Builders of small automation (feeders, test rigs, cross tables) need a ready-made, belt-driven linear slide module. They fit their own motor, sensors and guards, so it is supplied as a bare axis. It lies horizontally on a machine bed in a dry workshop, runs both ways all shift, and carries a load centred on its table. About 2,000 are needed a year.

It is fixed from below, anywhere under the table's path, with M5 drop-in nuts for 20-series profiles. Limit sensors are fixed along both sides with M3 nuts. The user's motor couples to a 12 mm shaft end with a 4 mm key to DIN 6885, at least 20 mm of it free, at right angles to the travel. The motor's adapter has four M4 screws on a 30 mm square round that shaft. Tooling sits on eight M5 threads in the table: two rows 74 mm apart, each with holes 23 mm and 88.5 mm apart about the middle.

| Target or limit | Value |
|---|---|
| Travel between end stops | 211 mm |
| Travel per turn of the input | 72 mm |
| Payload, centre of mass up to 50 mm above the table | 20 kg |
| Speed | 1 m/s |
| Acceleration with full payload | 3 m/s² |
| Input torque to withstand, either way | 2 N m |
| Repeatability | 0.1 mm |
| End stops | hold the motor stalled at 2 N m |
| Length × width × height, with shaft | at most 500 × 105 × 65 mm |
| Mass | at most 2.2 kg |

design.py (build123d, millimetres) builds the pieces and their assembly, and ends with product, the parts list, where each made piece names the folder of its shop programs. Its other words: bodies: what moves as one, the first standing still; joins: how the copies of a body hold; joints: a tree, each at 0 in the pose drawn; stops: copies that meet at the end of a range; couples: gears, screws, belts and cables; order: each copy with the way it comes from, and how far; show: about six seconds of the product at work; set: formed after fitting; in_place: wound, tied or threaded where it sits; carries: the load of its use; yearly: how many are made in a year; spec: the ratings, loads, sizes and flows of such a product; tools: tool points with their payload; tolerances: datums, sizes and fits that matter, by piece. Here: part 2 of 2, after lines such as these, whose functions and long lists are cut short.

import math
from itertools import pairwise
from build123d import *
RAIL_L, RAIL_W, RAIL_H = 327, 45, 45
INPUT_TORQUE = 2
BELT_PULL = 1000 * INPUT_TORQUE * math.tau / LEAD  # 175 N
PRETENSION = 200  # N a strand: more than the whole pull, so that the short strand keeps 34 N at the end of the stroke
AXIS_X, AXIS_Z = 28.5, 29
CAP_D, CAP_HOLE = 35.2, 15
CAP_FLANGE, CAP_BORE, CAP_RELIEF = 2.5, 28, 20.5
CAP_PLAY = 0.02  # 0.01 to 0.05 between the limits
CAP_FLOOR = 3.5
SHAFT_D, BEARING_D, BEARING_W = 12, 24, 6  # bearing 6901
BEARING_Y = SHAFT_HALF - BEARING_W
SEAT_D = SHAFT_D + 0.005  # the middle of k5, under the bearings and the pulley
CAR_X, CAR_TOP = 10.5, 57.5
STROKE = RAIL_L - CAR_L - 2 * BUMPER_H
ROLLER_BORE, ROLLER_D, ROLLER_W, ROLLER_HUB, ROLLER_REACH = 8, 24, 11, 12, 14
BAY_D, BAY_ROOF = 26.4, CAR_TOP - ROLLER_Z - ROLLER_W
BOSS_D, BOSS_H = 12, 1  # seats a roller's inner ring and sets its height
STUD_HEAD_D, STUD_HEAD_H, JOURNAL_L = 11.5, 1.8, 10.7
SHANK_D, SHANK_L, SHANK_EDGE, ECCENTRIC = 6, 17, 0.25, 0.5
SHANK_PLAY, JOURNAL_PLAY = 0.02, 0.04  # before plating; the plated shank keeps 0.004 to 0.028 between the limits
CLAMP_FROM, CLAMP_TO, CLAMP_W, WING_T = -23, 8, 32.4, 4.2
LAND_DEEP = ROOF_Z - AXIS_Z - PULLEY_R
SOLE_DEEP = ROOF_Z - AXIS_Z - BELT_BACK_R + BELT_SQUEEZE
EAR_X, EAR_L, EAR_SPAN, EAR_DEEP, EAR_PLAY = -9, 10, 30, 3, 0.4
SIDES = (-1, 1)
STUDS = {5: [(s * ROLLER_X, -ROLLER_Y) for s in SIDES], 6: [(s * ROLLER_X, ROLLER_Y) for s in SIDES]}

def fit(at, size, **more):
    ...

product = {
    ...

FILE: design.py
    "tolerances": {
        "Housing": {"general": "ISO 2768-mK", "datums": [[0, 0, AXIS_Z], [AXIS_X + CAP_BORE / 2, BEARING_Y + BEARING_W / 2, AXIS_Z]],
                    "features": [*(fit([AXIS_X + CAP_BORE / 2, s * (BEARING_Y + BEARING_W / 2), AXIS_Z], "H7", ra=1.6) for s in SIDES),
                                 *({"at": [AXIS_X, s * (RAIL_W / 2 - CAP_FLANGE), AXIS_Z - (CAP_D + CAP_BORE) / 4], "place": 0.05} for s in SIDES)]},
        "Bearing cap": {"general": "ISO 2768-mK", "datums": [[0, -(CAP_D + CAP_BORE) / 4, -CAP_FLANGE], [(CAP_BORE - CAP_PLAY) / 2, 0, -BEARING_W]],
                        "features": [fit([BEARING_D / 2, 0, -BEARING_W], "H7", ra=1.6), fit([(CAP_BORE - CAP_PLAY) / 2, 0, -BEARING_W], "js7"),
                                     {"at": [(BEARING_D + CAP_RELIEF) / 4, 0, -CAP_FLOOR], "place": 0.05}]},
        **{shaft: {"general": "ISO 2768-mK",
                   "features": [fit([0, SEAT_D / 2, s * (BEARING_Y + BEARING_W / 2)], "js5", ra=0.8) for s in SIDES]}
           for shaft in ("Input shaft", "Idler shaft")},
        "Carriage": {"general": "ISO 2768-mK",
                     "features": [*(fit([x + SHANK_D / 2, y, 2 - BAY_ROOF], "H7") for x, y in STUDS[5] + STUDS[6]),
                                  *({"at": [x + (BOSS_D + SHANK_D) / 4, y, -BAY_ROOF], "place": 0.03} for x, y in STUDS[5] + STUDS[6])]},
        **{stud: {"general": "ISO 2768-mK",
                  "features": [fit([0, (SHANK_D - SHANK_PLAY) / 2, (JOURNAL_L + SHANK_L) / 2], "js7"),
                               fit([offset, (ROLLER_BORE - JOURNAL_PLAY) / 2, JOURNAL_L / 2], "js8")]}
           for stud, offset in (("Fixed stud", 0), ("Eccentric stud", ECCENTRIC))},
        "Belt clamp": {"general": "ISO 2768-mK", "datums": [[EAR_X, EAR_SPAN / 2 - 1, -EAR_DEEP]],
                       "features": [{"at": [(CLAMP_FROM + CLAMP_TO) / 2, 0, -LAND_DEEP], "place": 0.03}]},
        "Tension block": {"general": "ISO 2768-mK", "datums": [[EAR_X, EAR_SPAN / 2 - 1, -EAR_DEEP]],
                          "features": [{"at": [EAR_X, 0, -SOLE_DEEP], "place": 0.03}]},
    },
    "spec": {
        "grams": 1850,
        "size": [446, 92.5, CAR_TOP],
        "rpm": 833,
        "work": [{"drive": "input", "by": "motor", "out": "travel", "travel": STROKE, "newtons": 70, "rated": 1000 * INPUT_TORQUE}],  # by the user's motor
        "loads": [{"joint": "input", "newton_metres": INPUT_TORQUE},
                  *({"on": f"Belt clamp-{k}", "newtons": round(PRETENSION + BELT_PULL), "way": [s, 0, 0]} for k, s in enumerate(SIDES, 1))],
    },
}
